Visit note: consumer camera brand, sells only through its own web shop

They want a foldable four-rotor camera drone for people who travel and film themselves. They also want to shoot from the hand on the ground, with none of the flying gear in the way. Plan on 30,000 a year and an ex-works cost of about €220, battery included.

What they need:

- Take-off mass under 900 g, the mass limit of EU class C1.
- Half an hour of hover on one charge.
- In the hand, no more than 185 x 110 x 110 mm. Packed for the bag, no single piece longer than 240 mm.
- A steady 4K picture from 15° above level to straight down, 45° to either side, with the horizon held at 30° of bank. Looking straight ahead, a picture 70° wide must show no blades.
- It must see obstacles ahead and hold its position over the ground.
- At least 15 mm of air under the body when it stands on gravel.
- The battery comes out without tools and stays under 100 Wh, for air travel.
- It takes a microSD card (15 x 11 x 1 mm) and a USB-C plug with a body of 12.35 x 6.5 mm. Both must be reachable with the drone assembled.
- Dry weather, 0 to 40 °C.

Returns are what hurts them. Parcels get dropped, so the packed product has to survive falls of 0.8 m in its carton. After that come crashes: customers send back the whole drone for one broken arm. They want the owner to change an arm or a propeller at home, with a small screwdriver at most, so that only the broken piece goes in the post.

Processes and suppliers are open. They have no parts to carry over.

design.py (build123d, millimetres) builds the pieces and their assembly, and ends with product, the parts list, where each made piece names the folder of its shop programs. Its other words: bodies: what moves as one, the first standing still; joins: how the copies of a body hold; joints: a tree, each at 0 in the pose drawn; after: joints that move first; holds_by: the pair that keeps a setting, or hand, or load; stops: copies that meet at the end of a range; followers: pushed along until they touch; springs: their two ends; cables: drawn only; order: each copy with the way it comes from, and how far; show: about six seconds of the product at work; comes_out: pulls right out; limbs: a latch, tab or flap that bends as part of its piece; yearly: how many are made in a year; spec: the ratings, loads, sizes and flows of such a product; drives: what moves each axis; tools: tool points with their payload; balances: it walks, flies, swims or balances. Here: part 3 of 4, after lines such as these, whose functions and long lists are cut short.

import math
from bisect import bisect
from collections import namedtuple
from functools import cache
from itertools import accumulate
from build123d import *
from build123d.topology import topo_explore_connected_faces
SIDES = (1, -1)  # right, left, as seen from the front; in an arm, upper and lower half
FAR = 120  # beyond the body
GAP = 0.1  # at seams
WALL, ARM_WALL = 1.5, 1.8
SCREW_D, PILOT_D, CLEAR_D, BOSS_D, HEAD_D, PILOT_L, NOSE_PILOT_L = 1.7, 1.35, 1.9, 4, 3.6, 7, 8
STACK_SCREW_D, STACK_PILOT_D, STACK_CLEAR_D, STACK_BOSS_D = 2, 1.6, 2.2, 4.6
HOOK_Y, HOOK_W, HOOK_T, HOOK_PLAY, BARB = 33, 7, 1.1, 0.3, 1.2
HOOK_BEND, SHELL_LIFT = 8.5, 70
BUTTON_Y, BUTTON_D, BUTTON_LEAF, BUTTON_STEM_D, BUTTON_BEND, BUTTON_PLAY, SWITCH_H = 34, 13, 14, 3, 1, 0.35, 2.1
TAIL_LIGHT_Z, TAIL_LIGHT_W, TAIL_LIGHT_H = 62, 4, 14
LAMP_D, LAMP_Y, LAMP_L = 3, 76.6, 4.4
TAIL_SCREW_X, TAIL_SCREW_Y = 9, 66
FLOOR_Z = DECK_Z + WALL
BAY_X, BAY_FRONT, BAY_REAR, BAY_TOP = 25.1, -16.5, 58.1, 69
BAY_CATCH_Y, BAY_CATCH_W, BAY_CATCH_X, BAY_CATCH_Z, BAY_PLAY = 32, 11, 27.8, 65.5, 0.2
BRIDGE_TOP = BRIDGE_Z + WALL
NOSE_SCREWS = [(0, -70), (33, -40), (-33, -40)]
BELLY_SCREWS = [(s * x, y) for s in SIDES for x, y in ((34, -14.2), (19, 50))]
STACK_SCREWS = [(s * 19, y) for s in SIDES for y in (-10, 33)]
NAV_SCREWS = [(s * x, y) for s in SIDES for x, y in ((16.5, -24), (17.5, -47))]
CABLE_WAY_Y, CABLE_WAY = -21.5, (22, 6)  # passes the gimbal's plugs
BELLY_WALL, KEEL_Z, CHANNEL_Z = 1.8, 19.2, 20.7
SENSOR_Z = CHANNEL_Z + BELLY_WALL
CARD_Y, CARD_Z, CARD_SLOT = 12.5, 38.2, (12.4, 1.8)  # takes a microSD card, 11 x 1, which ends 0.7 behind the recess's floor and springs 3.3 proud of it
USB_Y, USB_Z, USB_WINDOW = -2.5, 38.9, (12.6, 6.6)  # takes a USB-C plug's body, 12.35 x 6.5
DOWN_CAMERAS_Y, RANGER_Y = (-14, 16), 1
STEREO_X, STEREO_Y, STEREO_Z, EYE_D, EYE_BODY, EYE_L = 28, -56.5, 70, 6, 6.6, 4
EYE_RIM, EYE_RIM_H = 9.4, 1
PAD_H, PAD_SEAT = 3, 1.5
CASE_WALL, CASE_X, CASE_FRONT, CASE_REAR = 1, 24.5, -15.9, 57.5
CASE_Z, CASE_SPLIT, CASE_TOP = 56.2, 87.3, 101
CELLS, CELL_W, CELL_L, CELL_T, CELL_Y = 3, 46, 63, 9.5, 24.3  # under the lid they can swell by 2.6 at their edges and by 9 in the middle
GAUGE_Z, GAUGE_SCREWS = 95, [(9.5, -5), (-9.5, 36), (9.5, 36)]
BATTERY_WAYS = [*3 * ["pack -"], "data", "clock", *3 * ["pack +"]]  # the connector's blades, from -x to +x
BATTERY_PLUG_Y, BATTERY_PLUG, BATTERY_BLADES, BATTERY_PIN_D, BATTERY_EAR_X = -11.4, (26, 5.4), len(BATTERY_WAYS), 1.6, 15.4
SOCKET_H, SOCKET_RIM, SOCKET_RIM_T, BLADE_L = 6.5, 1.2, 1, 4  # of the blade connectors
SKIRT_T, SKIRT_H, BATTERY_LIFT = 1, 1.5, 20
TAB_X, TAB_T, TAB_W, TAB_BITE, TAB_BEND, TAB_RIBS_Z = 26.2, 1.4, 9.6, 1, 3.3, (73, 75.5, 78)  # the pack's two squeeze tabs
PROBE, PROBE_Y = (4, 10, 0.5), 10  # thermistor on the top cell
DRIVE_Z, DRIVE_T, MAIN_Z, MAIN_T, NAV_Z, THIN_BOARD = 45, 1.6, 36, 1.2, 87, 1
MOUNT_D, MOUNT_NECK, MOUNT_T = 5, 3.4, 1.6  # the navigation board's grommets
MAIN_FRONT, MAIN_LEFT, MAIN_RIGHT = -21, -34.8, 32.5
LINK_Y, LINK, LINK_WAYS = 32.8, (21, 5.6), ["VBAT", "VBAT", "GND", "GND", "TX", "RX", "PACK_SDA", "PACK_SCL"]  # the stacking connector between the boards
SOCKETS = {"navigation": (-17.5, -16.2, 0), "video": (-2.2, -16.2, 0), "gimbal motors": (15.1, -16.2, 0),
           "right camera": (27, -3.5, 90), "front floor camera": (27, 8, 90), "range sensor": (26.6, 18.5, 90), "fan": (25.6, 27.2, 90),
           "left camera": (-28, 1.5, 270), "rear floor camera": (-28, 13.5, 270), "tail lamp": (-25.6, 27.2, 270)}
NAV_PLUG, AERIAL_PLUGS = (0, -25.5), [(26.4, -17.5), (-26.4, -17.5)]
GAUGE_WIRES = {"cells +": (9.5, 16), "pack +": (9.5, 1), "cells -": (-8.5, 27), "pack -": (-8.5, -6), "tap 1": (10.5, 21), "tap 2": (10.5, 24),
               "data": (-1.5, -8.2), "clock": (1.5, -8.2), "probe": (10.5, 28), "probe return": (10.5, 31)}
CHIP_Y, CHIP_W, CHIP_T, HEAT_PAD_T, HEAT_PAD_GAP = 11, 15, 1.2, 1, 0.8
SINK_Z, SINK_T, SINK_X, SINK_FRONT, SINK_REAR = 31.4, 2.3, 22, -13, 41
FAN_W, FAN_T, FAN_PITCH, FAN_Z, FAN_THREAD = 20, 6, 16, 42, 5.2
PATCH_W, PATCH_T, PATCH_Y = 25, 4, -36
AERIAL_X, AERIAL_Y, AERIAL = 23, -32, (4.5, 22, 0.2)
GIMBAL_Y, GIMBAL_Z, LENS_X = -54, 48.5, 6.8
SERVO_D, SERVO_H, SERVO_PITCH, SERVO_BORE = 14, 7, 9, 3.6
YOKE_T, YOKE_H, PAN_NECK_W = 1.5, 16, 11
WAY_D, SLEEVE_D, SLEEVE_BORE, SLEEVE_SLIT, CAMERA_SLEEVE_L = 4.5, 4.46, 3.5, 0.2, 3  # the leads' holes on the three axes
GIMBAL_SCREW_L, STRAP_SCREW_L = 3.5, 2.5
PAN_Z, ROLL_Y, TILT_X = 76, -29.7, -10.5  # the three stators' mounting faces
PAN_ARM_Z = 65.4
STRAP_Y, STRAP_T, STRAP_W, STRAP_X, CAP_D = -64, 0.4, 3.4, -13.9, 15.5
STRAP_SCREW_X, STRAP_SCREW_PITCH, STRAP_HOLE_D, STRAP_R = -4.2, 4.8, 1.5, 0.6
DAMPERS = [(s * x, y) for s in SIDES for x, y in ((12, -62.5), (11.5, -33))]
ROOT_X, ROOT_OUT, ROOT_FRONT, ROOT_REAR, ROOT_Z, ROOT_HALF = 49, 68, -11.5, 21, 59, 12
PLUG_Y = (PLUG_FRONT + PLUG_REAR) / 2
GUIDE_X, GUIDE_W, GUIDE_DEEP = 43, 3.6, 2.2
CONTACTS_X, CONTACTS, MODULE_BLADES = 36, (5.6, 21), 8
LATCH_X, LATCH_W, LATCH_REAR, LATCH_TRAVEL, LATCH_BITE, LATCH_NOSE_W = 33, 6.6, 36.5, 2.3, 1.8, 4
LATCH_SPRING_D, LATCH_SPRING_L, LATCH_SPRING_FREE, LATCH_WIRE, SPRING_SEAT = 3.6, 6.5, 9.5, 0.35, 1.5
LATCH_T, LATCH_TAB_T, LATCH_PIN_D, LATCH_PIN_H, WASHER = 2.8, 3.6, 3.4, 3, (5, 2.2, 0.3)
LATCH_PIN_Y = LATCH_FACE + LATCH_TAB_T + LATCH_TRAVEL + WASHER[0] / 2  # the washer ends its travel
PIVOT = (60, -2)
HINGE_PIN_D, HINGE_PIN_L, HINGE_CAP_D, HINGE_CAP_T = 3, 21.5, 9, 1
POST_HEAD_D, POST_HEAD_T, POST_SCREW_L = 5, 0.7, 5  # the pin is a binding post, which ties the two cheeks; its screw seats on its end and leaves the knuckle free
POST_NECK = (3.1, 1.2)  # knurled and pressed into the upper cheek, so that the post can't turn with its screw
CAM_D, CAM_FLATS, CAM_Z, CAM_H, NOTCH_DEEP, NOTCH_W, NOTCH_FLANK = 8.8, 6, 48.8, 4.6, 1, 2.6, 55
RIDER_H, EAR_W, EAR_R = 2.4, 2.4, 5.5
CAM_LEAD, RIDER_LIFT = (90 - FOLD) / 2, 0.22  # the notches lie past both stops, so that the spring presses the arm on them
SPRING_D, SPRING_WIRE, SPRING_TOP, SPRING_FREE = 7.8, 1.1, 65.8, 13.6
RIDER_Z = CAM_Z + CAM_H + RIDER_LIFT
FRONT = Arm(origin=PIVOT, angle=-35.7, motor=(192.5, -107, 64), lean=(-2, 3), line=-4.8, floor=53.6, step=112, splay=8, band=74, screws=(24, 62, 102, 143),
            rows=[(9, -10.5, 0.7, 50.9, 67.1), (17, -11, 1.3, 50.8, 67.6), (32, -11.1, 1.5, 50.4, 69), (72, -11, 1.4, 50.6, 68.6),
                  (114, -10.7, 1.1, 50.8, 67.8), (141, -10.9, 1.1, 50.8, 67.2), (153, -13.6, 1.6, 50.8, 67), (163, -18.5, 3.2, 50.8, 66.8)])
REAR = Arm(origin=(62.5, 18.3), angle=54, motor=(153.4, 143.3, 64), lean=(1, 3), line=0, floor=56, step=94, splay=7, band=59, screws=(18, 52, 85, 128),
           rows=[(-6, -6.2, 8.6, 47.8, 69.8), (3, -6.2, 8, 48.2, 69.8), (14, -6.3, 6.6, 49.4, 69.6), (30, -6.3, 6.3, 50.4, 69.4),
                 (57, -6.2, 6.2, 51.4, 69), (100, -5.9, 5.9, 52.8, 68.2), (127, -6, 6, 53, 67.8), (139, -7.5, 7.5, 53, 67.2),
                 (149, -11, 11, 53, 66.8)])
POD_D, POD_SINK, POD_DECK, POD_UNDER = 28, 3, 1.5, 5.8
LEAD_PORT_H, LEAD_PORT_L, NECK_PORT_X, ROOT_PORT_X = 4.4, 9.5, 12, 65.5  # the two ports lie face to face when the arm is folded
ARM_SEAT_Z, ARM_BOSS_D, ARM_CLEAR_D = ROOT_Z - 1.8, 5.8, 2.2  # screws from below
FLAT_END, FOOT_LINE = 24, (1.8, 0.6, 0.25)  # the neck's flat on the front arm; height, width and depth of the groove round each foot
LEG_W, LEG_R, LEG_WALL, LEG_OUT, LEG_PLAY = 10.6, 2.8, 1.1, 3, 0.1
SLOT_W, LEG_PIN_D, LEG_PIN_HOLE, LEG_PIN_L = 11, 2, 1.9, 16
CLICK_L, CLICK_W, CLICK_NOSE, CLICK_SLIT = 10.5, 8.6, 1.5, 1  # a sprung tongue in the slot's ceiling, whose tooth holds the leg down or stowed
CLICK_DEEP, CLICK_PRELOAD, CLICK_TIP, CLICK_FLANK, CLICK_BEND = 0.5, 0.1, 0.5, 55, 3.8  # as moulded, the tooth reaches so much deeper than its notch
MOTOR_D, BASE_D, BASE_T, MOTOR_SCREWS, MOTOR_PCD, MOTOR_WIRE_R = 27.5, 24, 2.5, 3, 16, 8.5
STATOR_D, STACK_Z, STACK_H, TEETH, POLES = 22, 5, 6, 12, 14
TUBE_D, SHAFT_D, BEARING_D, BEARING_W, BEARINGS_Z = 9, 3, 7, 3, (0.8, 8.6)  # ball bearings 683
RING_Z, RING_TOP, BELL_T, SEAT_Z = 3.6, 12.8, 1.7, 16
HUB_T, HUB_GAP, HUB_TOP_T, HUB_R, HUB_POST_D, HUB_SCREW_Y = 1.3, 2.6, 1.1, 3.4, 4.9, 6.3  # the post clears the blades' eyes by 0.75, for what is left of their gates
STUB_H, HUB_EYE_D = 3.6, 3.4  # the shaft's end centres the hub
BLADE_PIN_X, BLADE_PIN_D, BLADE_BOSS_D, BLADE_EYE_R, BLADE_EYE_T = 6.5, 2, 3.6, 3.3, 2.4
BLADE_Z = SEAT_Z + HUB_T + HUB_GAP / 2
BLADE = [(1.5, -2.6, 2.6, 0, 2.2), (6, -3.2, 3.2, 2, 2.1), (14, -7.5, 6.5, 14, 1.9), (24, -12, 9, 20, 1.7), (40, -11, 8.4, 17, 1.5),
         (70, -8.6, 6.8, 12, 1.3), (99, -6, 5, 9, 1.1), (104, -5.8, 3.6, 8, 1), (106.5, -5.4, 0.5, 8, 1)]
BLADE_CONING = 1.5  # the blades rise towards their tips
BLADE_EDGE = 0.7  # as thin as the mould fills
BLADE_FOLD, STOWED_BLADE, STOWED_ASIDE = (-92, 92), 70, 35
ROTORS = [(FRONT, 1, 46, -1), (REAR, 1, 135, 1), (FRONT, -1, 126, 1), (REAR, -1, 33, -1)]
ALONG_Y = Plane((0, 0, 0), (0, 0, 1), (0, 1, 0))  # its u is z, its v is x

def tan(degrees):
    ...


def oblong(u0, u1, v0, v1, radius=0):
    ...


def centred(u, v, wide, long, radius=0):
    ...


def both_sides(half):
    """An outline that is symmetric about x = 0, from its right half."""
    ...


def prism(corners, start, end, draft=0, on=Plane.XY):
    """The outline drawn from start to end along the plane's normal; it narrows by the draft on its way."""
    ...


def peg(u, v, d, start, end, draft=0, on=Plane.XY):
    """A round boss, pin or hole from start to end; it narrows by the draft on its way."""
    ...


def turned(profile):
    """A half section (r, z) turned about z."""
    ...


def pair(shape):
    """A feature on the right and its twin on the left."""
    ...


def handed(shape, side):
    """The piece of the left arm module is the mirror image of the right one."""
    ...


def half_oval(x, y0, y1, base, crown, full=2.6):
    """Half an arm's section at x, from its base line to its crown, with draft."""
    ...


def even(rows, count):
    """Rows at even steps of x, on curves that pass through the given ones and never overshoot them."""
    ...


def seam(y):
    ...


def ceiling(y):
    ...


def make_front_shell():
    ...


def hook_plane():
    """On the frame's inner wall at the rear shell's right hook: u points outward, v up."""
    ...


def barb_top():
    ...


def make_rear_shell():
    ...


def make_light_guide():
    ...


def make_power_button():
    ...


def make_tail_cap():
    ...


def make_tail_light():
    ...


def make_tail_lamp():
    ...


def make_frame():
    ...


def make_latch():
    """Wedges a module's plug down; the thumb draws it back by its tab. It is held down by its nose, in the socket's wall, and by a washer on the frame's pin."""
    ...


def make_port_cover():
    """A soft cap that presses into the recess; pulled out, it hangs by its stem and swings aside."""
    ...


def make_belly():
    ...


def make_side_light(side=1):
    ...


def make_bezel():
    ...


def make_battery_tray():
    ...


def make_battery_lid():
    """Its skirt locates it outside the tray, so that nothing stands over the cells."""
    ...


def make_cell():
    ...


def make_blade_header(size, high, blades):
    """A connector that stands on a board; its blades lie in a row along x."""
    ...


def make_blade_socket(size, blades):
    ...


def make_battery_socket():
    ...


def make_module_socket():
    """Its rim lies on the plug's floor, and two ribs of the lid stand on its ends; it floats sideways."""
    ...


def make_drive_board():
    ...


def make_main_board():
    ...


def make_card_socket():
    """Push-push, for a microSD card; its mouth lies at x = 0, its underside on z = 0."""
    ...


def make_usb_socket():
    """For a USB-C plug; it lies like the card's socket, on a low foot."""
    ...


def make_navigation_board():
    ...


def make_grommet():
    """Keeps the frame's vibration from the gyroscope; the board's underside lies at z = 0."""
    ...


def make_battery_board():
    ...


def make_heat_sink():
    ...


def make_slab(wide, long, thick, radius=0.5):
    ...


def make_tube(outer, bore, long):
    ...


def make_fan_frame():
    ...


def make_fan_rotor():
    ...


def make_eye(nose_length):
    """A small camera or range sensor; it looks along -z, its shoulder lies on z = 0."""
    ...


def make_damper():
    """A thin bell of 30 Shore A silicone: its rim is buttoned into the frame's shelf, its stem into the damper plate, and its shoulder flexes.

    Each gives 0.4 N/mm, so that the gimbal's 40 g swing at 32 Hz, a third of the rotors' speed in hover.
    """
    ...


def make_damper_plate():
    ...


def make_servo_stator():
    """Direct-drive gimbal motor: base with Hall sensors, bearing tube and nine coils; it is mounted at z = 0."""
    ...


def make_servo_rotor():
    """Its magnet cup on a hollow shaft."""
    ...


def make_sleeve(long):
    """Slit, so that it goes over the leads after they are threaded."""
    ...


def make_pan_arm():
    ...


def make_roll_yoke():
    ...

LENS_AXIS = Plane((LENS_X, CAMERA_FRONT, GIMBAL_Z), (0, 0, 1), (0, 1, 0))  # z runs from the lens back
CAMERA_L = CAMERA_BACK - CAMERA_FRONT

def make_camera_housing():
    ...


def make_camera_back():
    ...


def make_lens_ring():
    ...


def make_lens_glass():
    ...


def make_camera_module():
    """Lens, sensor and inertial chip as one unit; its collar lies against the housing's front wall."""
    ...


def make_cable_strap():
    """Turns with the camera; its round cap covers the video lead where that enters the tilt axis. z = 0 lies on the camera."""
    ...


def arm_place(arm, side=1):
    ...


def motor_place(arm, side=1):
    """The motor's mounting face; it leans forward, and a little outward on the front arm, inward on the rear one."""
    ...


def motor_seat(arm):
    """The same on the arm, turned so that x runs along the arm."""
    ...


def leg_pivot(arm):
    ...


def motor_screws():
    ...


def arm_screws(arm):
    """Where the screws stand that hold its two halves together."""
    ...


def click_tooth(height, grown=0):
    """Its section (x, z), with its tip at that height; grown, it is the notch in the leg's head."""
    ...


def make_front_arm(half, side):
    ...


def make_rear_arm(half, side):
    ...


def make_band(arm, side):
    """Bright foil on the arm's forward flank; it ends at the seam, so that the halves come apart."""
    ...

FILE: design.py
def ridge(wide, z):
    return prism(both_sides([(wide / 2 + up / tan(NOTCH_FLANK), z + up) for up in (0.2, -NOTCH_DEEP)]), -CAM_D, CAM_D, on=Plane.YZ)


def make_hinge_cam():
    """Keyed in the root; the rider drops into one notch when the arm is open, into the other when it is folded."""
    with BuildPart() as cam:
        add(peg(0, 0, CAM_D, 0, CAM_H))
        add([prism(centred(0, s * (CAM_FLATS + 4) / 2, 20, 4), -1, 1.6) for s in SIDES], mode=Mode.SUBTRACT)
        add([peg(0, 0, HINGE_PIN_D + 0.05, -1, 5), ridge(NOTCH_W, CAM_H), Rot(0, 0, 90) * ridge(NOTCH_W, CAM_H)], mode=Mode.SUBTRACT)
    return cam.part


def make_hinge_rider():
    with BuildPart() as rider:
        add([peg(0, 0, CAM_D, 0, RIDER_H), prism(centred(0, 0, 2 * EAR_R, EAR_W, 0.4), 0.4, RIDER_H)])
        add(ridge(NOTCH_W - 0.05, 0.02) & peg(0, 0, CAM_D - 0.4, -2, 2))
        add(peg(0, 0, HINGE_PIN_D + GAP, -2, 5), mode=Mode.SUBTRACT)
    return rider.part


def make_hinge_cap():
    with BuildPart() as cap:
        Cylinder(HINGE_CAP_D / 2, HINGE_CAP_T, align=(Align.CENTER, Align.CENTER, Align.MIN))
        chamfer(cap.edges().group_by(Axis.Z)[-1], 0.25)
    return cap.part


def leg_place(arm, side):
    pivot = leg_pivot(arm)
    return arm_place(arm, side) * Pos(pivot.X, side * pivot.Y, pivot.Z) * Rot(0, -arm.splay, 0)


def leg_skin(arm, depth=0):
    """A channel that hangs along -z, its round back towards +x."""
    long = leg_pivot(arm).Z / math.cos(math.radians(arm.splay))
    rows = even([(0, 4.2), (12, 4.8), (25, LEG_W / 2 - 0.1), (long + 2, LEG_W / 2)], 6)
    channel = Solid.make_loft([Plane((0, 0, 0), (0, 0, -1), (1, 0, 0)) * half_oval(x, depth - w, w - depth, -LEG_R - depth, LEG_R - depth, 3) for x, w in rows])
    return channel - Pos(0, 0, 1.5 * depth - long) * Rot(0, -2 if depth else arm.splay, 0) * prism(centred(0, 0, FAR, FAR), 0, -FAR)


def leg_bore():
    return peg(0, 0, LEG_PIN_D + GAP, -30, 30, on=ALONG_Y)

def leg_notch(turn, reach=SLOT_W):
    """In the leg's head, where the tooth lies when the leg hangs so many degrees from upright."""
    return Rot(0, turn, 0) * prism(click_tooth(LEG_R - CLICK_DEEP, 0.02), -reach, SLOT_W / 2, on=Plane.XZ)


def make_leg(arm):
    r, half, (high, wide, deep) = LEG_R - 0.02, SLOT_W / 2 - LEG_PLAY, FOOT_LINE
    sole = Pos(0, 0, -leg_pivot(arm).Z / math.cos(math.radians(arm.splay)))
    with BuildPart() as leg:
        add(leg_skin(arm))
        add(leg_skin(arm, LEG_WALL) - prism(centred(0, 0, 20, 20), -LEG_R, 5), mode=Mode.SUBTRACT)
        add(sole * prism(centred(0, 0, FAR, FAR), high, high + wide) - leg_skin(arm, deep), mode=Mode.SUBTRACT)
        add(prism([(-LEG_R + 0.2, -r), (-LEG_R + 0.2, r), (r, r, r - GAP), (r, -r, r - GAP)], -half, half, on=ALONG_Y))
        add([leg_bore(), leg_notch(arm.splay), leg_notch(-90)], mode=Mode.SUBTRACT)
    return leg.part


# ---------------------------------------------------------------- rotor motors and propellers

def make_motor_base():
    with BuildPart() as base:
        add([peg(0, 0, BASE_D, 0, BASE_T), peg(0, 0, TUBE_D, 1, BEARINGS_Z[1] + BEARING_W)])
        add([peg(0, 0, BEARING_D - 1, -1, 20), peg(0, 0, BEARING_D, -1, BEARINGS_Z[0] + BEARING_W), peg(0, 0, BEARING_D, BEARINGS_Z[1], 20)], mode=Mode.SUBTRACT)
        add([spot * peg(0, 0, 2, 0, BASE_T) for spot in motor_screws()], mode=Mode.SUBTRACT)
        with PolarLocations(MOTOR_WIRE_R, MOTOR_SCREWS, 180):
            add(prism(centred(0, 0, 4.6, 6, 2), -1, BASE_T + 1), mode=Mode.SUBTRACT)  # for air and the three leads
    return base.part


def make_motor_stator():
    with BuildPart() as stator:
        with BuildSketch(Plane.XY.offset(STACK_Z)):
            Circle(STATOR_D / 2)
            Circle(STATOR_D / 2 - 0.8, mode=Mode.SUBTRACT)
            with PolarLocations(STATOR_D / 2, TEETH, 180 / TEETH):
                Rectangle(3, 1.4, mode=Mode.SUBTRACT)
            Circle(TUBE_D / 2 + 1.8)
            Circle(TUBE_D / 2, mode=Mode.SUBTRACT)
        extrude(amount=STACK_H)
        with PolarLocations(0, TEETH):
            add(prism(oblong(-1.5, 1.5, STACK_Z - 1.4, STACK_Z + STACK_H + 1.4, 1.2), TUBE_D / 2 + 1.5, STATOR_D / 2 - 0.7, on=Plane.YZ))  # coils
    return stator.part


def make_motor_bearing():
    return make_tube(BEARING_D, SHAFT_D + 0.04, BEARING_W)


def make_motor_ring():
    """Steel ring, lined with fourteen magnets."""
    with BuildPart() as ring:
        with BuildSketch(Plane.XY.offset(RING_Z)):
            Circle(MOTOR_D / 2)
            Circle(MOTOR_D / 2 - 1, mode=Mode.SUBTRACT)
        extrude(amount=RING_TOP - RING_Z)
        with BuildSketch(Plane.XY.offset(STACK_Z - 0.5)):
            with PolarLocations(STATOR_D / 2 + 1.05, POLES):
                Rectangle(1.6, 4.2)
        extrude(amount=STACK_H + 1)
    return ring.part


def make_motor_bell():
    top = RING_TOP + BELL_T
    with BuildPart() as bell:
        add(turned([(0, 0.3), (SHAFT_D / 2, 0.3), (SHAFT_D / 2, BEARINGS_Z[1] + BEARING_W + 0.05), (2.2, BEARINGS_Z[1] + BEARING_W + 0.05), (3, RING_TOP),
                    (MOTOR_D / 2, RING_TOP), (MOTOR_D / 2, top - 0.5), (MOTOR_D / 2 - 0.5, top), (0, top)]))
        with BuildSketch(Plane.XY.offset(top)):
            SlotCenterToCenter(2 * HUB_SCREW_Y, 5.4, rotation=90)
            Circle(4.2)
        extrude(amount=SEAT_Z - top)
        add(turned([(0, top), (SHAFT_D / 2, top), (SHAFT_D / 2, SEAT_Z + STUB_H - 0.3), (SHAFT_D / 2 - 0.3, SEAT_Z + STUB_H), (0, SEAT_Z + STUB_H)]))
        with PolarLocations(0, 4, 45):
            add(prism([(5.6, 0, 1.6), (11.6, -5.6, 1.2), (12.4, 0, 10), (11.6, 5.6, 1.2)], RING_TOP - 0.1, top + 0.1), mode=Mode.SUBTRACT)  # air windows
        add([peg(0, s * HUB_SCREW_Y, 2, RING_TOP, SEAT_Z) for s in SIDES], mode=Mode.SUBTRACT)
    return bell.part


def make_hub():
    """It is centred on the shaft's end. The blades swing on its two bosses, and the rivets clamp the top plate on these."""
    with BuildPart() as hub:
        with BuildSketch():
            SlotCenterToCenter(2 * BLADE_PIN_X, 2 * HUB_R)
            SlotCenterToCenter(2 * HUB_SCREW_Y, 5.2, rotation=90)
            with Locations(*[(0, s * HUB_SCREW_Y) for s in SIDES]):
                Circle(1.1, mode=Mode.SUBTRACT)
        extrude(amount=HUB_T)
        add(prism(centred(0, 0, HUB_POST_D, 2 * HUB_R - 0.6, 2.2), HUB_T, HUB_T + HUB_GAP))
        add(pair(peg(BLADE_PIN_X, 0, BLADE_BOSS_D, HUB_T, HUB_T + HUB_GAP)))
        add([*pair(peg(BLADE_PIN_X, 0, BLADE_PIN_D, 0, HUB_T + HUB_GAP)), peg(0, 0, SHAFT_D, 0, HUB_T + HUB_GAP)], mode=Mode.SUBTRACT)
    return hub.part


def make_hub_top():
    with BuildPart() as top:
        with BuildSketch():
            SlotCenterToCenter(2 * BLADE_PIN_X, 2 * HUB_R)
            with Locations(*[(s * BLADE_PIN_X, 0) for s in SIDES]):
                Circle(BLADE_PIN_D / 2, mode=Mode.SUBTRACT)
            Circle(HUB_EYE_D / 2, mode=Mode.SUBTRACT)
        extrude(amount=HUB_TOP_T)
        chamfer(top.faces().sort_by(Axis.Z)[-1].outer_wire().edges(), 0.3)
    return top.part


def blade_sections():
    """At each station: the trailing edge, the middle of the camber line, the leading edge and the thickness."""
    for x, trail, lead, pitch, thick in even(BLADE[:-2], 15) + BLADE[-2:]:
        middle, camber = (trail + lead) / 2, 0.002 * pitch * (lead - trail)
        yield [Vector(x, y, y * tan(pitch) + rise + max(x - BLADE[1][0], 0) * tan(BLADE_CONING)) for y, rise in ((trail, 0), (middle, camber), (lead, 0))], thick


@cache
def blade_body():
    wires = []
    for (trail, middle, lead), thick in blade_sections():
        edge, half = Vector(0, 0, BLADE_EDGE / 2), Vector(0, 0, thick / 2)
        wires.append(Wire([Edge.make_three_point_arc(trail + edge, middle + half, lead + edge), Edge.make_line(lead + edge, lead - edge),
                           Edge.make_three_point_arc(lead - edge, middle - half, trail - edge), Edge.make_line(trail - edge, trail + edge)]))
    with BuildPart() as blade:
        add([Solid.make_loft(wires), peg(0, 0, 2 * BLADE_EYE_R, -BLADE_EYE_T / 2, BLADE_EYE_T / 2)])
        add(peg(0, 0, BLADE_BOSS_D + 2 * GAP, -2, 2), mode=Mode.SUBTRACT)
    return blade.part


def make_blade(hand):
    return handed(blade_body(), hand)


# ---------------------------------------------------------------- standard parts: the head bears on z = 0, the shank points to -z

def make_screw(d, long, head, high, point=0):
    with BuildPart() as screw:
        tip = [(0, -long), (0.1 * d, -long), (d / 2, point - long)] if point else [(0, -long), (0.38 * d, -long), (d / 2, 0.12 * d - long)]
        add(turned([*tip, (d / 2, 0), (head / 2, 0), (head / 2, high, 0.45 * high), (0, high)]))
        with BuildSketch(Plane.XY.offset(high)):
            Rectangle(0.55 * head, 0.13 * head)
            Rectangle(0.13 * head, 0.55 * head)
        extrude(amount=-0.5 * high, mode=Mode.SUBTRACT)
    return screw.part


def make_tapping_screw(d, long):
    return make_screw(d, long, 1.9 * d, 0.83 * d, 0.8 * d)


def make_binding_post():
    with BuildPart() as post:
        add(turned([(0, POST_HEAD_T), (POST_HEAD_D / 2, POST_HEAD_T, 0.3), (POST_HEAD_D / 2, 0), (POST_NECK[0] / 2, 0), (POST_NECK[0] / 2, -POST_NECK[1]), (HINGE_PIN_D / 2, -POST_NECK[1]), (HINGE_PIN_D / 2, 0.3 - HINGE_PIN_L),
                    (HINGE_PIN_D / 2 - 0.3, -HINGE_PIN_L), (1, -HINGE_PIN_L), (1, POST_SCREW_L + 1 - HINGE_PIN_L), (0, POST_SCREW_L + 1 - HINGE_PIN_L)]))
    return post.part


def make_dowel(d, long):
    with BuildPart() as pin:
        Cylinder(d / 2, long, align=(Align.CENTER, Align.CENTER, Align.MIN))
        chamfer(pin.edges().filter_by(GeomType.CIRCLE), d / 10)
    return pin.part


def make_rivet(d, grip):
    with BuildPart() as rivet:
        add(turned([(0, -grip - 0.6 * d), (0.875 * d, -grip - 0.6 * d, 0.55 * d), (0.875 * d, -grip), (d / 2, -grip), (d / 2, 0), (0.875 * d, 0), (0.875 * d, 0.6 * d, 0.55 * d), (0, 0.6 * d)]))
    return rivet.part


# ---------------------------------------------------------------- where the copies stand

OVER = Rot(180, 0, 0)  # a screw that is driven upward
TO_TAIL, TO_NOSE = Rot(-90, 0, 0), Rot(90, 0, 0)  # where z then points
PAN = Pos(0, GIMBAL_Y, PAN_Z) * OVER
ROLL = Pos(0, ROLL_Y, GIMBAL_Z) * TO_NOSE
TILT = Pos(TILT_X, GIMBAL_Y, GIMBAL_Z) * Rot(0, 90, 0) * Rot(0, 0, 90)
STRAP = Pos(0, STRAP_Y, GIMBAL_Z) * TO_NOSE
LENS = Location(LENS_AXIS)
FAN = Pos(0, SINK_REAR, FAN_Z) * TO_TAIL
SERVO_HOLES = [Pos(s * SERVO_PITCH / 2, 0) for s in SIDES]
MOTORS = [motor_place(arm, side) * Rot(0, 0, arm.angle if side > 0 else 180 - arm.angle) for arm, side, _, _ in ROTORS]
SPINNERS = [motor_place(arm, side) * Rot(0, 0, angle) for arm, side, angle, _ in ROTORS]
BLADES = [[place * Rot(0, 0, turn) * Pos(BLADE_PIN_X, 0, BLADE_Z) for turn in (0, 180)] for place in SPINNERS]
LEGS = [leg_place(arm, side) for arm, side, _, _ in ROTORS]
HINGES = [arm_place(FRONT, side) for side in SIDES]
POST_Z = ROOT_Z + ROOT_HALF - HINGE_CAP_T - POST_HEAD_T
ARM_SCREWS = [[arm_place(arm, side) * Pos(x, side * y, ARM_SEAT_Z) * OVER for x, y in arm_screws(arm)] for arm, side, _, _ in ROTORS]
LATCH_AXIS_Z = FLOOR_Z + LATCH_SPRING_D / 2 + GAP
HEADER_H = FLOOR_Z + GAP - DRIVE_Z - DRIVE_T

if __name__ == "__main__":
    cell, damper, stator, rotor = make_cell(), make_damper(), make_servo_stator(), make_servo_rotor()
    screw, nose_screw, stack_screw = make_tapping_screw(SCREW_D, 6), make_tapping_screw(SCREW_D, 10), make_tapping_screw(STACK_SCREW_D, 22)
    short_screw, strap_screw = make_tapping_screw(SCREW_D, 4.5), make_tapping_screw(1.4, STRAP_SCREW_L)
    gimbal_screw, motor_screw, fan_screw = make_screw(1.6, GIMBAL_SCREW_L, 2.5, 0.9), make_screw(2, 4, 4, 1.6), make_screw(2, 10, 4, 1.6)
    latch, latch_spring = make_latch(), make_tube(LATCH_SPRING_D, LATCH_SPRING_D - 2 * LATCH_WIRE, LATCH_SPRING_L)
    washer, sleeve, grommet, post_screw = make_tube(*WASHER), make_sleeve(YOKE_T), make_grommet(), make_screw(2, POST_SCREW_L, POST_HEAD_D, POST_HEAD_T)
    header, socket = make_blade_header(CONTACTS[::-1], HEADER_H, MODULE_BLADES), make_module_socket()
    spacer, aerial, stereo, down = make_tube(4, 2.2, DRIVE_Z - MAIN_Z - MAIN_T), make_slab(*AERIAL), make_eye(WALL + EYE_RIM_H), make_eye(BELLY_WALL)
    cam, rider, cap, hinge_pin = make_hinge_cam(), make_hinge_rider(), make_hinge_cap(), make_binding_post()
    hinge_spring = make_tube(SPRING_D, SPRING_D - 2 * SPRING_WIRE, SPRING_TOP - RIDER_Z - RIDER_H)
    front_leg, rear_leg, leg_pin = make_leg(FRONT), make_leg(REAR), make_dowel(LEG_PIN_D, LEG_PIN_L)
    base, windings, bearing, ring, bell = make_motor_base(), make_motor_stator(), make_motor_bearing(), make_motor_ring(), make_motor_bell()
    hub, hub_top, rivet = make_hub(), make_hub_top(), make_rivet(BLADE_PIN_D, HUB_T + HUB_GAP + HUB_TOP_T)
    blade_ccw, blade_cw = make_blade(1), make_blade(-1)
    assembly = Compound(children=[
        Location() * make_frame(),  # Frame-1
        Location() * make_front_shell(),  # Front shell-1
        Location() * make_rear_shell(),  # Rear shell-1
        Location() * make_light_guide(),  # Light guide-1
        Location() * make_power_button(),  # Power button-1
        Location() * make_tail_cap(),  # Tail cap-1
        Location() * make_tail_light(),  # Tail light-1
        Pos(0, LAMP_Y, TAIL_LIGHT_Z) * TO_TAIL * make_tail_lamp(),  # Tail lamp-1
        Location() * make_belly(),  # Belly-1
        Location() * make_side_light(1),  # Right side light-1
        Location() * make_side_light(-1),  # Left side light-1
        Location() * make_port_cover(),  # Port cover-1
        Location() * make_bezel(),  # Bezel-1
        *[Pos(x, y, FLOOR_Z) * screw for x, y in BELLY_SCREWS],  # Screw
        *[Pos(s * TAIL_SCREW_X, TAIL_SCREW_Y, FLOOR_Z) * screw for s in SIDES],  # Screw
        *[Pos(s * LATCH_X, LATCH_PIN_Y, FLOOR_Z + LATCH_PIN_H + WASHER[2]) * screw for s in SIDES],  # Screw
        *[Pos(s * LATCH_X, LATCH_PIN_Y, FLOOR_Z + LATCH_PIN_H) * washer for s in SIDES],  # Latch washer
        *[Pos(x, y, ceiling(y) + PAD_SEAT) * OVER * nose_screw for x, y in NOSE_SCREWS],  # Nose screw
        *[Pos(x, y, NAV_Z + THIN_BOARD + MOUNT_T) * nose_screw for x, y in NAV_SCREWS],  # Nose screw
        *[Pos(x, y, NAV_Z) * grommet for x, y in NAV_SCREWS],  # Grommet
        *[Pos(s * LATCH_X, 0) * latch for s in SIDES],  # Latch
        *[Pos(s * LATCH_X, LATCH_REAR, LATCH_AXIS_Z) * TO_TAIL * latch_spring for s in SIDES],  # Latch spring
        Location() * make_battery_tray(),  # Battery tray-1
        Location() * make_battery_lid(),  # Battery lid-1
        *[Pos(0, CELL_Y, CASE_Z + CASE_WALL + k * CELL_T) * cell for k in range(CELLS)],  # Cell
        Pos(0, 0, GAUGE_Z) * make_battery_board(),  # Battery board-1
        *[Pos(x, y, GAUGE_Z) * OVER * short_screw for x, y in GAUGE_SCREWS],  # Short screw
        *[Pos(s * BATTERY_EAR_X, BATTERY_PLUG_Y, CASE_Z + SOCKET_H) * short_screw for s in SIDES],  # Short screw
        Pos(0, BATTERY_PLUG_Y, CASE_Z) * make_battery_socket(),  # Battery socket-1
        Pos(0, PROBE_Y, CASE_Z + CASE_WALL + CELLS * CELL_T) * make_slab(*PROBE),  # Cell thermistor-1
        Pos(0, BATTERY_PLUG_Y, DRIVE_Z + DRIVE_T) * make_blade_header(BATTERY_PLUG, CASE_Z - DRIVE_Z - DRIVE_T, BATTERY_BLADES),  # Battery header-1
        *[Pos(s * CONTACTS_X, PLUG_Y, DRIVE_Z + DRIVE_T) * Rot(0, 0, 90) * header for s in SIDES],  # Module header
        Pos(0, 0, DRIVE_Z) * make_drive_board(),  # Drive board-1
        Pos(0, LINK_Y, DRIVE_Z) * OVER * make_blade_header(LINK, DRIVE_Z - MAIN_Z - MAIN_T - SOCKET_H, len(LINK_WAYS)),  # Link header-1
        Pos(0, LINK_Y, MAIN_Z + MAIN_T + SOCKET_H) * OVER * make_blade_socket(LINK, len(LINK_WAYS)),  # Link socket-1
        Pos(0, 0, MAIN_Z) * make_main_board(),  # Main board-1
        Pos(MAIN_LEFT, CARD_Y, MAIN_Z + MAIN_T) * make_card_socket(),  # Card socket-1
        Pos(MAIN_LEFT, USB_Y, MAIN_Z + MAIN_T) * make_usb_socket(),  # USB socket-1
        Pos(0, CHIP_Y, MAIN_Z - CHIP_T) * make_slab(CHIP_W, CHIP_W, CHIP_T, 0.2),  # Processor-1
        Pos(0, CHIP_Y, MAIN_Z - CHIP_T - HEAT_PAD_T) * make_slab(CHIP_W - 1, CHIP_W - 1, HEAT_PAD_T),  # Thermal pad-1
        *[Pos(x, y, MAIN_Z + MAIN_T) * spacer for x, y in STACK_SCREWS],  # Spacer
        Location() * make_heat_sink(),  # Heat sink-1
        *[Pos(x, y, SINK_Z) * OVER * stack_screw for x, y in STACK_SCREWS],  # Stack screw
        FAN * make_fan_frame(),  # Fan frame-1
        FAN * make_fan_rotor(),  # Fan rotor-1
        *[FAN * Pos(s * FAN_PITCH / 2, FAN_PITCH / 2, FAN_T) * fan_screw for s in SIDES],  # Fan screw
        Pos(0, 0, NAV_Z) * make_navigation_board(),  # Navigation board-1
        Pos(0, PATCH_Y, NAV_Z + THIN_BOARD) * make_slab(PATCH_W, PATCH_W, PATCH_T, 2),  # Patch antenna-1
        *[Pos(s * AERIAL_X, AERIAL_Y, BRIDGE_TOP) * aerial for s in SIDES],  # Radio antenna
        *[Pos(s * STEREO_X, STEREO_Y + WALL, STEREO_Z) * TO_TAIL * stereo for s in SIDES],  # Forward camera
        *[Pos(0, y, SENSOR_Z) * down for y in DOWN_CAMERAS_Y],  # Downward camera
        Pos(0, RANGER_Y, SENSOR_Z) * down,  # Range sensor-1
        *[Pos(x, y, BRIDGE_TOP) * damper for x, y in DAMPERS],  # Damper
        Pos(0, 0, PAN_Z) * make_damper_plate(),  # Damper plate-1
        *[place * stator for place in (PAN, ROLL, TILT)],  # Gimbal stator
        *[place * rotor for place in (PAN, ROLL, TILT)],  # Gimbal rotor
        *[place * hole * Pos(0, 0, -YOKE_T) * OVER * gimbal_screw for place in (PAN, ROLL, TILT) for hole in SERVO_HOLES],  # Gimbal screw
        *[place * hole * Pos(0, 0, SERVO_H + YOKE_T) * gimbal_screw for place in (PAN, ROLL) for hole in SERVO_HOLES],  # Gimbal screw
        *[place * Pos(0, 0, z) * sleeve for place in (PAN, ROLL) for z in (-YOKE_T, SERVO_H)],  # Cable sleeve
        TILT * Pos(0, 0, -YOKE_T) * sleeve,  # Cable sleeve-5
        TILT * Pos(0, 0, SERVO_H) * make_sleeve(CAMERA_SLEEVE_L),  # Camera sleeve-1
        Location() * make_pan_arm(),  # Pan arm-1
        Location() * make_roll_yoke(),  # Roll yoke-1
        Location() * make_camera_housing(),  # Camera housing-1
        LENS * Pos(0, 0, CAMERA_L) * make_camera_back(),  # Camera back-1
        LENS * make_lens_ring(),  # Lens ring-1
        LENS * Pos(0, 0, 0.3) * make_lens_glass(),  # Lens glass-1
        LENS * make_camera_module(),  # Camera module-1
        STRAP * make_cable_strap(),  # Cable strap-1
        *[STRAP * Pos(STRAP_SCREW_X, s * STRAP_SCREW_PITCH / 2, STRAP_T) * strap_screw for s in SIDES],  # Strap screw
        arm_place(FRONT, 1) * make_front_arm(1, 1),  # Right front arm top-1
        arm_place(FRONT, 1) * make_front_arm(-1, 1),  # Right front arm bottom-1
        arm_place(REAR, 1) * make_rear_arm(1, 1),  # Right rear arm top-1
        arm_place(REAR, 1) * make_rear_arm(-1, 1),  # Right rear arm bottom-1
        arm_place(FRONT, -1) * make_front_arm(1, -1),  # Left front arm top-1
        arm_place(FRONT, -1) * make_front_arm(-1, -1),  # Left front arm bottom-1
        arm_place(REAR, -1) * make_rear_arm(1, -1),  # Left rear arm top-1
        arm_place(REAR, -1) * make_rear_arm(-1, -1),  # Left rear arm bottom-1
        arm_place(FRONT, 1) * make_band(FRONT, 1),  # Right front band-1
        arm_place(REAR, 1) * make_band(REAR, 1),  # Right rear band-1
        arm_place(FRONT, -1) * make_band(FRONT, -1),  # Left front band-1
        arm_place(REAR, -1) * make_band(REAR, -1),  # Left rear band-1
        *[Pos(s * CONTACTS_X, PLUG_Y, FLOOR_Z + GAP) * Rot(0, 0, 90) * socket for s in SIDES],  # Module socket
        *[place * Pos(0, 0, CAM_Z) * Rot(0, 0, -side * CAM_LEAD) * cam for place, side in zip(HINGES, SIDES)],  # Hinge cam
        *[place * Pos(0, 0, RIDER_Z) * rider for place in HINGES],  # Hinge rider
        *[place * Pos(0, 0, RIDER_Z + RIDER_H) * hinge_spring for place in HINGES],  # Hinge spring
        *[place * Pos(0, 0, POST_Z) * hinge_pin for place in HINGES],  # Hinge pin
        *[place * Pos(0, 0, ROOT_Z - ROOT_HALF + POST_HEAD_T + GAP) * OVER * post_screw for place in HINGES],  # Hinge screw
        *[place * screw for places in ARM_SCREWS for place in places],  # Arm screw
        *[place * Pos(0, 0, ROOT_Z + ROOT_HALF - HINGE_CAP_T) * cap for place in HINGES],  # Hinge cap
        *[place * front_leg for place in LEGS[0::2]],  # Front leg
        *[place * rear_leg for place in LEGS[1::2]],  # Rear leg
        *[place * TO_TAIL * Pos(0, 0, -LEG_PIN_L / 2) * leg_pin for place in LEGS],  # Leg pin
        *[place * base for place in MOTORS],  # Motor base
        *[place * windings for place in MOTORS],  # Motor stator
        *[place * Pos(0, 0, z) * bearing for place in MOTORS for z in BEARINGS_Z],  # Motor bearing
        *[place * ring for place in SPINNERS],  # Motor ring
        *[place * bell for place in SPINNERS],  # Motor bell
        *[place * spot * Pos(0, 0, -POD_DECK) * OVER * motor_screw for place in MOTORS for spot in motor_screws()],  # Motor screw
        *[place * Pos(0, s * HUB_SCREW_Y, SEAT_Z + HUB_T) * motor_screw for place in SPINNERS for s in SIDES],  # Motor screw
        *[place * Pos(0, 0, SEAT_Z) * hub for place in SPINNERS],  # Hub
        *[place * Pos(0, 0, SEAT_Z + HUB_T + HUB_GAP) * hub_top for place in SPINNERS],  # Hub top
        *[place * Pos(0, 0, HUB_GAP / 2 + HUB_TOP_T) * rivet for two in BLADES for place in two],  # Blade rivet
        *[place * blade_cw for place in BLADES[0] + BLADES[3]],  # Clockwise blade
        *[place * blade_ccw for place in BLADES[1] + BLADES[2]],  # Anticlockwise blade
    ])


# ---------------------------------------------------------------- the product

WHITE, GREY = "#f3f3f3 plastic", "#8b9095 plastic"
UP, DOWN, FORE, AFT, LEFT = [0, 0, 1], [0, 0, -1], [0, -1, 0], [0, 1, 0], [-1, 0, 0]
CORNERS = ["right front", "right rear", "left front", "left rear"]
FLANKS = ["right", "left"]
BLADE_COPIES = [[f"{hand} blade-{n}" for n in numbers] for hand, numbers in
                (("Clockwise", (1, 2)), ("Anticlockwise", (1, 2)), ("Anticlockwise", (3, 4)), ("Clockwise", (3, 4)))]
LEG_COPIES = ["Front leg-1", "Rear leg-1", "Front leg-2", "Rear leg-2"]
ROTOR_MOTOR = "brushless outrunner motor 2206, 1050 KV, 14 poles, 11.4 V 12 A, two bearings 683"
GIMBAL_MOTOR = "brushless gimbal motor 1403, hollow shaft 3.6, two linear Hall angle sensors, 11.4 V 0.5 A"
COOLING_FAN = "brushless fan motor with impeller, 20 x 20 x 6, 5 V 0.4 W"


def copies(name, *numbers):
    return [f"{name}-{n}" for n in numbers]


def spot(place, x=0, y=0, z=0):
    return [round(v, 3) for v in (place * Pos(x, y, z)).position]


def way(place, x=0, y=0, z=1):
    return [round(v, 5) for v in ((place * Pos(x, y, z)).position - place.position).normalized()]


def made(name, material, finish, **more):
    return {name: {"folder": name.lower().replace(" ", "_"), "material": material, "finish": finish, **more}}


def bought(name, sold_as, material, finish, grams, **more):
    return {name: {"bought": sold_as, "material": material, "finish": finish, "grams": grams, **more}}


def tapped(d, pitch, holes, start, end):
    return [{"male": False, "d": d, "pitch": pitch, "from": spot(hole, z=start), "to": spot(hole, z=end)} for hole in holes]


def put(names, start=UP, travel=30, **more):
    return {"put": [names] if isinstance(names, str) else names, "from": start, "travel": travel, **more}


def group(name, first, *steps):
    return {"group": name, "steps": [{"put": [first] if isinstance(first, str) else first}, *steps]}


def half_name(k, half):
    return f"{CORNERS[k].capitalize()} arm {half}-1"


def band_name(k):
    return f"{CORNERS[k].capitalize()} band-1"


def arm_body(k):
    return f"{CORNERS[k]} arm" if k % 2 == 0 else f"{FLANKS[k // 2]} module"


def motor_copies(k):
    return [f"Motor base-{k + 1}", f"Motor stator-{k + 1}", *copies("Motor bearing", 2 * k + 1, 2 * k + 2)]


def seam_screws(k):
    before = sum(map(len, ARM_SCREWS[:k]))
    return copies("Arm screw", *range(before + 1, before + len(ARM_SCREWS[k]) + 1))


def arm_copies(k):
    return [half_name(k, "top"), half_name(k, "bottom"), band_name(k), *motor_copies(k), *copies("Motor screw", *range(3 * k + 1, 3 * k + 4)),
            *seam_screws(k), f"Leg pin-{k + 1}"]


def hub_screws(k):
    return copies("Motor screw", 13 + 2 * k, 14 + 2 * k)


def motor_steps(k):
    return [put([*motor_copies(k), f"Motor ring-{k + 1}", f"Motor bell-{k + 1}"], way(MOTORS[k])),
            put(copies("Motor screw", *range(3 * k + 1, 3 * k + 4)), way(MOTORS[k], z=-1))]


def leg_steps(k):
    out = way(LEGS[k], 0, 0, -1)
    return [put(LEG_COPIES[k], out), put(f"Leg pin-{k + 1}", way(LEGS[k], 0, ROTORS[k][1], 0))]


def module_steps(m):
    """Rider and spring are shut in the knuckle before the front arm is set on the root's collar."""
    front, rear, n, name = 2 * m, 2 * m + 1, m + 1, FLANKS[m]
    return [*(group(f"{CORNERS[k]} top", half_name(k, "top"), *motor_steps(k)) for k in (front, rear)),
            group(f"{name} front arm", half_name(front, "bottom"), put(f"Hinge rider-{n}"), put(f"Hinge spring-{n}"), put(f"@{CORNERS[front]} top"),
                  put(seam_screws(front), DOWN), *leg_steps(front), put(band_name(front), way(arm_place(FRONT, SIDES[m]), 0, -SIDES[m], 0))),
            group(f"{name} module", half_name(rear, "bottom"), put(f"Module socket-{n}"), put(f"Hinge cam-{n}"), put(f"@{name} front arm", travel=90),
                  put(f"@{CORNERS[rear]} top", travel=50), put(f"Hinge pin-{n}"), put(f"Hinge screw-{n}", DOWN), put(seam_screws(rear), DOWN), *leg_steps(rear),
                  put(f"Hinge cap-{n}"), put(band_name(rear), way(arm_place(REAR, SIDES[m]), 0, -SIDES[m], 0), 15)),
            put(f"@{name} module", travel=120, aside={f"Latch-{n}": [0, LATCH_TRAVEL, 0]})]


def propeller_steps(k):
    up = way(SPINNERS[k])
    return [group(f"{CORNERS[k]} propeller", f"Hub-{k + 1}", put(BLADE_COPIES[k], up), put(f"Hub top-{k + 1}", up), put(copies("Blade rivet", 2 * k + 1, 2 * k + 2), up)),
            put(f"@{CORNERS[k]} propeller", up), put(hub_screws(k), up)]


def hinge(name, on, moves, at, axis, span=None, **more):
    return {"name": name, "type": "hinge", "on": on, "moves": moves, "at": at, "axis": axis, **({"range": list(span)} if span else {}), **more}

def stowed(m):
    """Before an arm is folded, its blades and those of the rear arm are laid back beside the arms."""
    pose = {}
    for k in (2 * m, 2 * m + 1):
        arm, side, angle, hand = ROTORS[k]
        inward = 180 + arm.angle if side > 0 else -arm.angle
        pose[f"{CORNERS[k]} rotor"] = hand * ((inward - 90 + side * STOWED_ASIDE * (1 if arm is FRONT else -1) - angle + 180) % 360 - 180)
        pose[f"{CORNERS[k]} blade 1"], pose[f"{CORNERS[k]} blade 2"] = STOWED_BLADE, -STOWED_BLADE
    return pose


def spin(turns):
    return {joint: 360 * turns for joint in (*(f"{name} rotor" for name in CORNERS), "fan")}


def cable(d, finish, *runs):
    """runs: a body, then its points in order."""
    points = [(body, Vector(*p)) for body, *some in runs for p in some]
    ways = [(points[min(k + 1, len(points) - 1)][1] - p).normalized() + (p - points[max(k - 1, 0)][1]).normalized() if 0 < k < len(points) - 1
            else points[min(k + 1, len(points) - 1)][1] - points[max(k - 1, 0)][1] for k, (_, p) in enumerate(points)]
    return {"d": d, "finish": finish, "through": [[body, [round(v, 2) for v in p], [round(v, 3) for v in w.normalized()]] for (body, p), w in zip(points, ways)]}


def motor_wire(k, phase):
    """One of the three wires from the module's socket to the stator; they lie over one another, beside the screws' bosses."""
    arm, side = ROTORS[k][:2]
    z = ROOT_Z + 0.7 + phase * PHASE_WIRE
    on = lambda x, y, z=z: spot(arm_place(arm, side), x, side * (arm.line + y), z)
    pin = PLUG_Y + (phase - 3.5 + 5 * (k % 2)) * (CONTACTS[1] - 2) / MODULE_BLADES
    lane, aside = PLUG_Y + 1 + 2.5 * (k % 2), (phase - 1) * PHASE_WIRE
    root = [(side * CONTACTS_X, pin, FLOOR_Z + SOCKET_H), (side * (CONTACTS_X + 1.5), (3 * pin + lane) / 4, 65 + aside / 2), (side * GUIDE_X, lane, 65 + aside),
            (side * (ROOT_X + 2), lane + 3.5, z + 2)]
    run = [on(x, BOSS_D / 2 + 0.7) for x in arm.screws]
    run = [point for pair in zip(run, [on((a + b) / 2, 2) for a, b in zip(arm.screws, arm.screws[1:])]) for point in pair] + run[-1:]
    run += [on(motor_seat(arm).position.X - 17, aside + 0.5, ROOT_Z + 0.8 + aside / 2), spot(MOTORS[k], -MOTOR_WIRE_R - 2, side * aside, -3.4),
            spot(MOTORS[k], -MOTOR_WIRE_R, side * aside, STACK_Z - 1.4)]
    if arm is REAR:
        return cable(PHASE_WIRE, "black rubber", (arm_body(k), *root, on(-3, 3.5), *run))
    slack = [(side * 57, 13.5, z), (side * 62, 12.5, z - 1), (side * (ROOT_PORT_X - 0.5), PIVOT[1] + 11, ROOT_Z + aside)]  # takes up the fold
    return cable(PHASE_WIRE, "dark grey fabric", (arm_body(k + 1), *root, *slack), (arm_body(k), on(NECK_PORT_X + 1, 5.5, ROOT_Z + aside), on(NECK_PORT_X + 6, 2.8, z - 0.8), *run))


def module_link(m):
    """Bridges the two middle ways of a module's socket, which tells the drive board that the module is fitted."""
    r, top = (CONTACTS[1] - 2) / MODULE_BLADES / 2, Pos(SIDES[m] * CONTACTS_X, PLUG_Y, FLOOR_Z + SOCKET_H)
    bow = [spot(top * Pos(0, 0, 1) * Rot(turn, 0, 0), y=r) for turn in range(0, 181, 30)]
    return cable(LINK_WIRE, "copper", (arm_body(2 * m + 1), spot(top, y=r), *bow, spot(top, y=-r)))


def lead(d, finish, *points):
    return cable(d, finish, ("body", *points))


def from_socket(name, *points):
    """From a socket under the main board on through points: so far out of it, so far aside, and the height."""
    x, y, turn = SOCKETS[name]
    return [spot(Pos(x, y) * Rot(0, 0, turn), aside, -out, z) for out, aside, z in ((1, 0, MAIN_Z - 1), (3.8, 0, MAIN_Z - 1), *points)]


def up_the_front(name, x, aside=0):
    """Round the main board's front edge, and up between the bezel and the battery's bay to the shelf."""
    return [*from_socket(name, (6.7, aside, MAIN_Z + 1.2), (6.2, aside, MAIN_Z + 5.5)), (x, RISER_Y, 50), (x, RISER_Y, 65)]


def folded_back(name):
    """A flat cable that leaves a socket at the side and turns back under it."""
    return from_socket(name, (5.4, 0, MAIN_Z - 1.9), (3.8, 0, MAIN_Z - 2.9))


def gimbal_cables():
    """A bundle for each motor and one of micro-coaxial lines for the camera; they twist side by side in the hollow shafts.

    They are threaded motor by motor and then soldered to their two flat tails, which pass the damper plate's keyhole and the shelf.
    """
    def through_pan(socket, lane, aside, x, y):
        return [("body", *up_the_front(socket, lane, aside), (lane, CABLE_WAY_Y, 74), (lane / 2, -29, PAN_Z + 4), (2 * x, GIMBAL_Y + 5, PAN_Z + 5.5),
                 (x, GIMBAL_Y + y, PAN_Z + 2), (x, GIMBAL_Y + y, PAN_Z - 1)),
                ("pan arm", (x, GIMBAL_Y + y, PAN_ARM_Z + 2.6), (x - 1.8, GIMBAL_Y + y + 3.5, PAN_ARM_Z - 0.8), (2 * x - 3.6, ROLL_Y - 12, PAN_ARM_Z - 0.8))]

    def through_roll(x, z):
        return [("pan arm", (x - 6.4, ROLL_Y - 5, PAN_ARM_Z - 2.5 + z), (x - 7.6, ROLL_Y + 0.8, PAN_ARM_Z - 6 + 2 * z), (-5, ROLL_Y + 4.2, GIMBAL_Z + 6 + 2 * z),
                 (-1, ROLL_Y + 4, GIMBAL_Z + 1.8 + z), (0, ROLL_Y + 0.5, GIMBAL_Z + z)),
                ("roll yoke", (0, ROLL_FACE + 1, GIMBAL_Z + z), (-2.2, ROLL_FACE - 2, GIMBAL_Z + 1.2 + z), (TILT_X + 4, ROLL_FACE - 3.4, GIMBAL_Z + 2.5 + 2 * z))]

    yield lead(GIMBAL_LEAD, "black rubber", *up_the_front("gimbal motors", 7.5, 2.5), (6.5, CABLE_WAY_Y - 0.5, 71.5), (3, -29, PAN_Z - 2), (0, GIMBAL_Y + SERVO_D / 2, PAN_Z - 1.2))
    yield cable(GIMBAL_LEAD, "black rubber", *through_pan("gimbal motors", 5.5, 0, 0.7, 0.4), ("pan arm", (-2.6, ROLL_Y - 4, PAN_ARM_Z - 3), (-2, ROLL_Y - 1.3, GIMBAL_Z + SERVO_D / 2)))
    yield cable(GIMBAL_LEAD, "black rubber", *through_pan("gimbal motors", 3.5, -2.5, 0, -0.7), *through_roll(0.4, -0.6), ("roll yoke", (TILT_X + 1.2, GIMBAL_Y + SERVO_D / 2, GIMBAL_Z + 1)))
    yield cable(GIMBAL_LEAD, "black rubber", *through_pan("video", -2, 0, -0.7, 0.4), *through_roll(-0.4, 0.6),
                ("roll yoke", (TILT_X + 1.6, GIMBAL_Y + 10, GIMBAL_Z + 7), (TILT_X - 1, GIMBAL_Y + 7, GIMBAL_Z + 9), (STRAP_X + 0.8, GIMBAL_Y + 3, GIMBAL_Z + 6.5),
                 (STRAP_X + 0.9, GIMBAL_Y + 0.4, GIMBAL_Z + 2.2), (TILT_X - 0.3, GIMBAL_Y, GIMBAL_Z - 0.4)),
                ("camera", (TILT_X + SERVO_H, GIMBAL_Y, GIMBAL_Z), (LENS_X - 5.5, GIMBAL_Y, GIMBAL_Z)))


def stereo_cable(side):
    back = STEREO_Y + WALL + EYE_L
    way_up = [(26, -10, MAIN_Z - 3), (23, -20, MAIN_Z - 2.6), (23, -23, MAIN_Z + 1), (22, -21, 50), (22, RISER_Y - 0.5, 60), (25, -27, 65.5), (27, -44, 66.8),
              (STEREO_X, back + 3, STEREO_Z - 1.5), (STEREO_X, back, STEREO_Z)]
    return lead(0.3, FLAT, *folded_back(f"{FLANKS[side < 0]} camera"), *((side * x, y, z) for x, y, z in way_up))


def aerial_cable(side):
    x, y = AERIAL_PLUGS[side < 0]
    return lead(0.8, "grey rubber", (side * AERIAL_X, AERIAL_Y + 8, BRIDGE_TOP + 0.6), (side * 27, -23, BRIDGE_TOP + 0.9), (side * 29.5, -22.8, 64),
                (side * 29, -22.3, 53), (side * 28, -22.5, 43), (x, MAIN_FRONT - 2.2, MAIN_Z + 1), (x, MAIN_FRONT + 0.3, MAIN_Z - 1.3), (x, y, MAIN_Z - 1.3))


def floor_cable(y, socket):
    """Its loop beside the heat sink lets the belly hang clear while it is plugged."""
    x, end_y, _ = SOCKETS[socket]
    side, z = math.copysign(1, x), SENSOR_Z + 2.6
    loop = [(27, end_y - 3, z + 6), (23.5, end_y - 20, z + 4.5), (20.5, end_y - 24, z + 2.6), (18, min(y, end_y) - 10, z + 1), (13, y - 1, z), (EYE_BODY / 2, y, z)]
    return lead(0.3, FLAT, *folded_back(socket), *((side * u, v, w) for u, v, w in loop))


def tail_lead(socket, *points):
    """Round the main board's corner towards the tail."""
    x, y, _ = SOCKETS[socket]
    side = math.copysign(1, x)
    way_out = [(abs(x), y, MAIN_Z - 1.5), (28.2, y + 0.2, MAIN_Z - 1.5), (30.6, y + 3, MAIN_Z - 0.2), (29.8, 33.5, MAIN_Z + 2.6), (24, 38, 41.5)]
    return lead(0.8, "red rubber", *((side * u, v, w) for u, v, w in way_out), *points)


def pack_wires():
    """From the cells' tabs and from the socket up the front of the pack to its board, and from the thermistor."""
    tabs, level, pitch = CELL_Y - CELL_L / 2, lambda k: CASE_Z + CASE_WALL + (k + 0.5) * CELL_T, (BATTERY_PLUG[0] - 2) / BATTERY_BLADES
    tab = lambda x, k: [(x, tabs, level(k)), (x, tabs - 3.5, level(k) + 4)]
    blades = lambda name: [(k - (BATTERY_BLADES - 1) / 2) * pitch for k, net in enumerate(BATTERY_WAYS) if net == name]
    starts = {"cells +": tab(14, 2), "cells -": tab(-20, 0), "tap 1": tab(20, 0), "tap 2": tab(18, 1),
              **{name: [(sum(blades(name)) / len(blades(name)), BATTERY_PLUG_Y, CASE_Z + SOCKET_H)] for name in dict.fromkeys(BATTERY_WAYS)}}
    for name, start in starts.items():
        (x, y), lane, heavy = GAUGE_WIRES[name], start[-1][0], name[-1] in "+-"
        up = [(lane, BATTERY_PLUG_Y, CASE_SPLIT - 5)] * (start[-1][2] < CASE_SPLIT - 8)
        over = [(0.8 * lane, tabs + 3, CASE_SPLIT + 3), (x, y - 5, GAUGE_Z - 4.5)] if y > 10 else [(x, (y + tabs) / 2, GAUGE_Z - 5)]
        yield cable(PACK_WIRE if heavy else 0.6, "red rubber" if "+" in name else "black rubber", ("battery", *start, *up, *over, (x, y, GAUGE_Z)))
    for lane, name in zip((0.6, -0.6), ("probe", "probe return")):
        (x, y), z = GAUGE_WIRES[name], CASE_Z + CASE_WALL + CELLS * CELL_T + PROBE[2] / 2
        yield cable(0.4, "black rubber", ("battery", (lane, PROBE_Y + PROBE[1] / 2, z), (lane + 3, y - 6, z + 2), (x - 1, y - 0.5, GAUGE_Z - 3.5), (x, y, GAUGE_Z)))


def turn_of(k):
    return [v * ROTORS[k][3] for v in way(SPINNERS[k])]


def hook_limb(side, name):
    """The rear shell's hooks bend inward when its flanks are pinched."""
    plane = hook_plane()
    x, low, root = plane.origin.X, barb_top() - 3, seam(HOOK_Y) - 0.6
    xs = sorted(side * (x + dx) for dx in (-2.7, 1.7))
    return {"name": f"{name} hook", "of": "Rear shell-1", "box": [[xs[0], HOOK_Y - HOOK_W / 2 - 0.6, low], [xs[1], HOOK_Y + HOOK_W / 2 + 0.6, root]],
            "at": [side * (x - HOOK_T / 2), HOOK_Y, root], "axis": [-plane.x_dir.Y, side * plane.x_dir.X, 0], "range": [0, HOOK_BEND]}


def tab_limb(side, name):
    xs, root = sorted(side * x for x in (TAB_X - 0.3, BAY_CATCH_X + TAB_BITE + 0.3)), CASE_SPLIT - SKIRT_H - GAP
    return {"name": f"{name} tab", "of": "Battery lid-1", "box": [[xs[0], BAY_CATCH_Y - TAB_W, CASE_Z], [xs[1], BAY_CATCH_Y + TAB_W, root]],
            "at": [side * (TAB_X + TAB_T / 2), BAY_CATCH_Y, root], "axis": [0, side, 0], "range": [0, TAB_BEND]}


def click_limb(k):
    """The tongue over a leg's head, which rises when its tooth leaves a notch."""
    arm, side = ROTORS[k][:2]
    (x, y, z), half = leg_pivot(arm), (CLICK_W + CLICK_SLIT) / 2
    return {"name": f"{CORNERS[k]} click", "of": half_name(k, "bottom"),
            "box": [[x - CLICK_L, side * y - half, z + LEG_R - CLICK_DEEP - CLICK_PRELOAD - GAP], [x + CLICK_NOSE + CLICK_SLIT / 2, side * y + half, arm.floor + ARM_WALL + GAP]],
            "at": spot(arm_place(arm, side), x - CLICK_L, side * y, arm.floor + ARM_WALL / 2), "axis": way(arm_place(arm, side), 0, -1, 0), "range": [0, CLICK_BEND]}


STOWED = {**stowed(0), **stowed(1)}
HOOKS_OPEN = {f"{name} hook": HOOK_BEND for name in FLANKS}
SHELL_OFF = {**HOOKS_OPEN, "rear shell": SHELL_LIFT}
LEAF_ROOT = BUTTON_Y + BUTTON_D / 2 + BUTTON_LEAF - 4.5
ROLL_FACE = ROLL_Y - SERVO_H - YOKE_T
RISER_Y = BAY_FRONT - WALL - 1.9
PHASE_WIRE, PACK_WIRE, LINK_WIRE, GIMBAL_LEAD, FLAT = 1.2, 2.3, 0.3, 1, "orange plastic"

product = {
    "name": "Folding egg camera quadcopter",
    "yearly": 30000,
    "pieces": {
        **made("Frame", "PC-ABS", WHITE), **made("Front shell", "PC-ABS", WHITE), **made("Rear shell", "PC-ABS", WHITE),
        **made("Tail cap", "PC-ABS", WHITE), **made("Power button", "PC-ABS", WHITE), **made("Light guide", "PC", "#55585c plastic"),
        **made("Tail light", "PC", "#55585c plastic"), **made("Right side light", "PC", "#dcdee0 plastic"), **made("Left side light", "PC", "#dcdee0 plastic"),
        **made("Belly", "PC-ABS", GREY), **made("Bezel", "PC-ABS", GREY), **made("Latch", "acetal (POM)", GREY), **made("Port cover", "TPE", "#8b9095 rubber"),
        **made("Latch spring", "stainless steel 304", "stainless steel"),
        **made("Battery tray", "PC-ABS V0", GREY), **made("Battery lid", "PC-ABS V0", GREY),
        **made("Battery board", "FR4", "green"), **made("Drive board", "FR4", "green"), **made("Main board", "FR4", "green"), **made("Navigation board", "FR4", "green"),
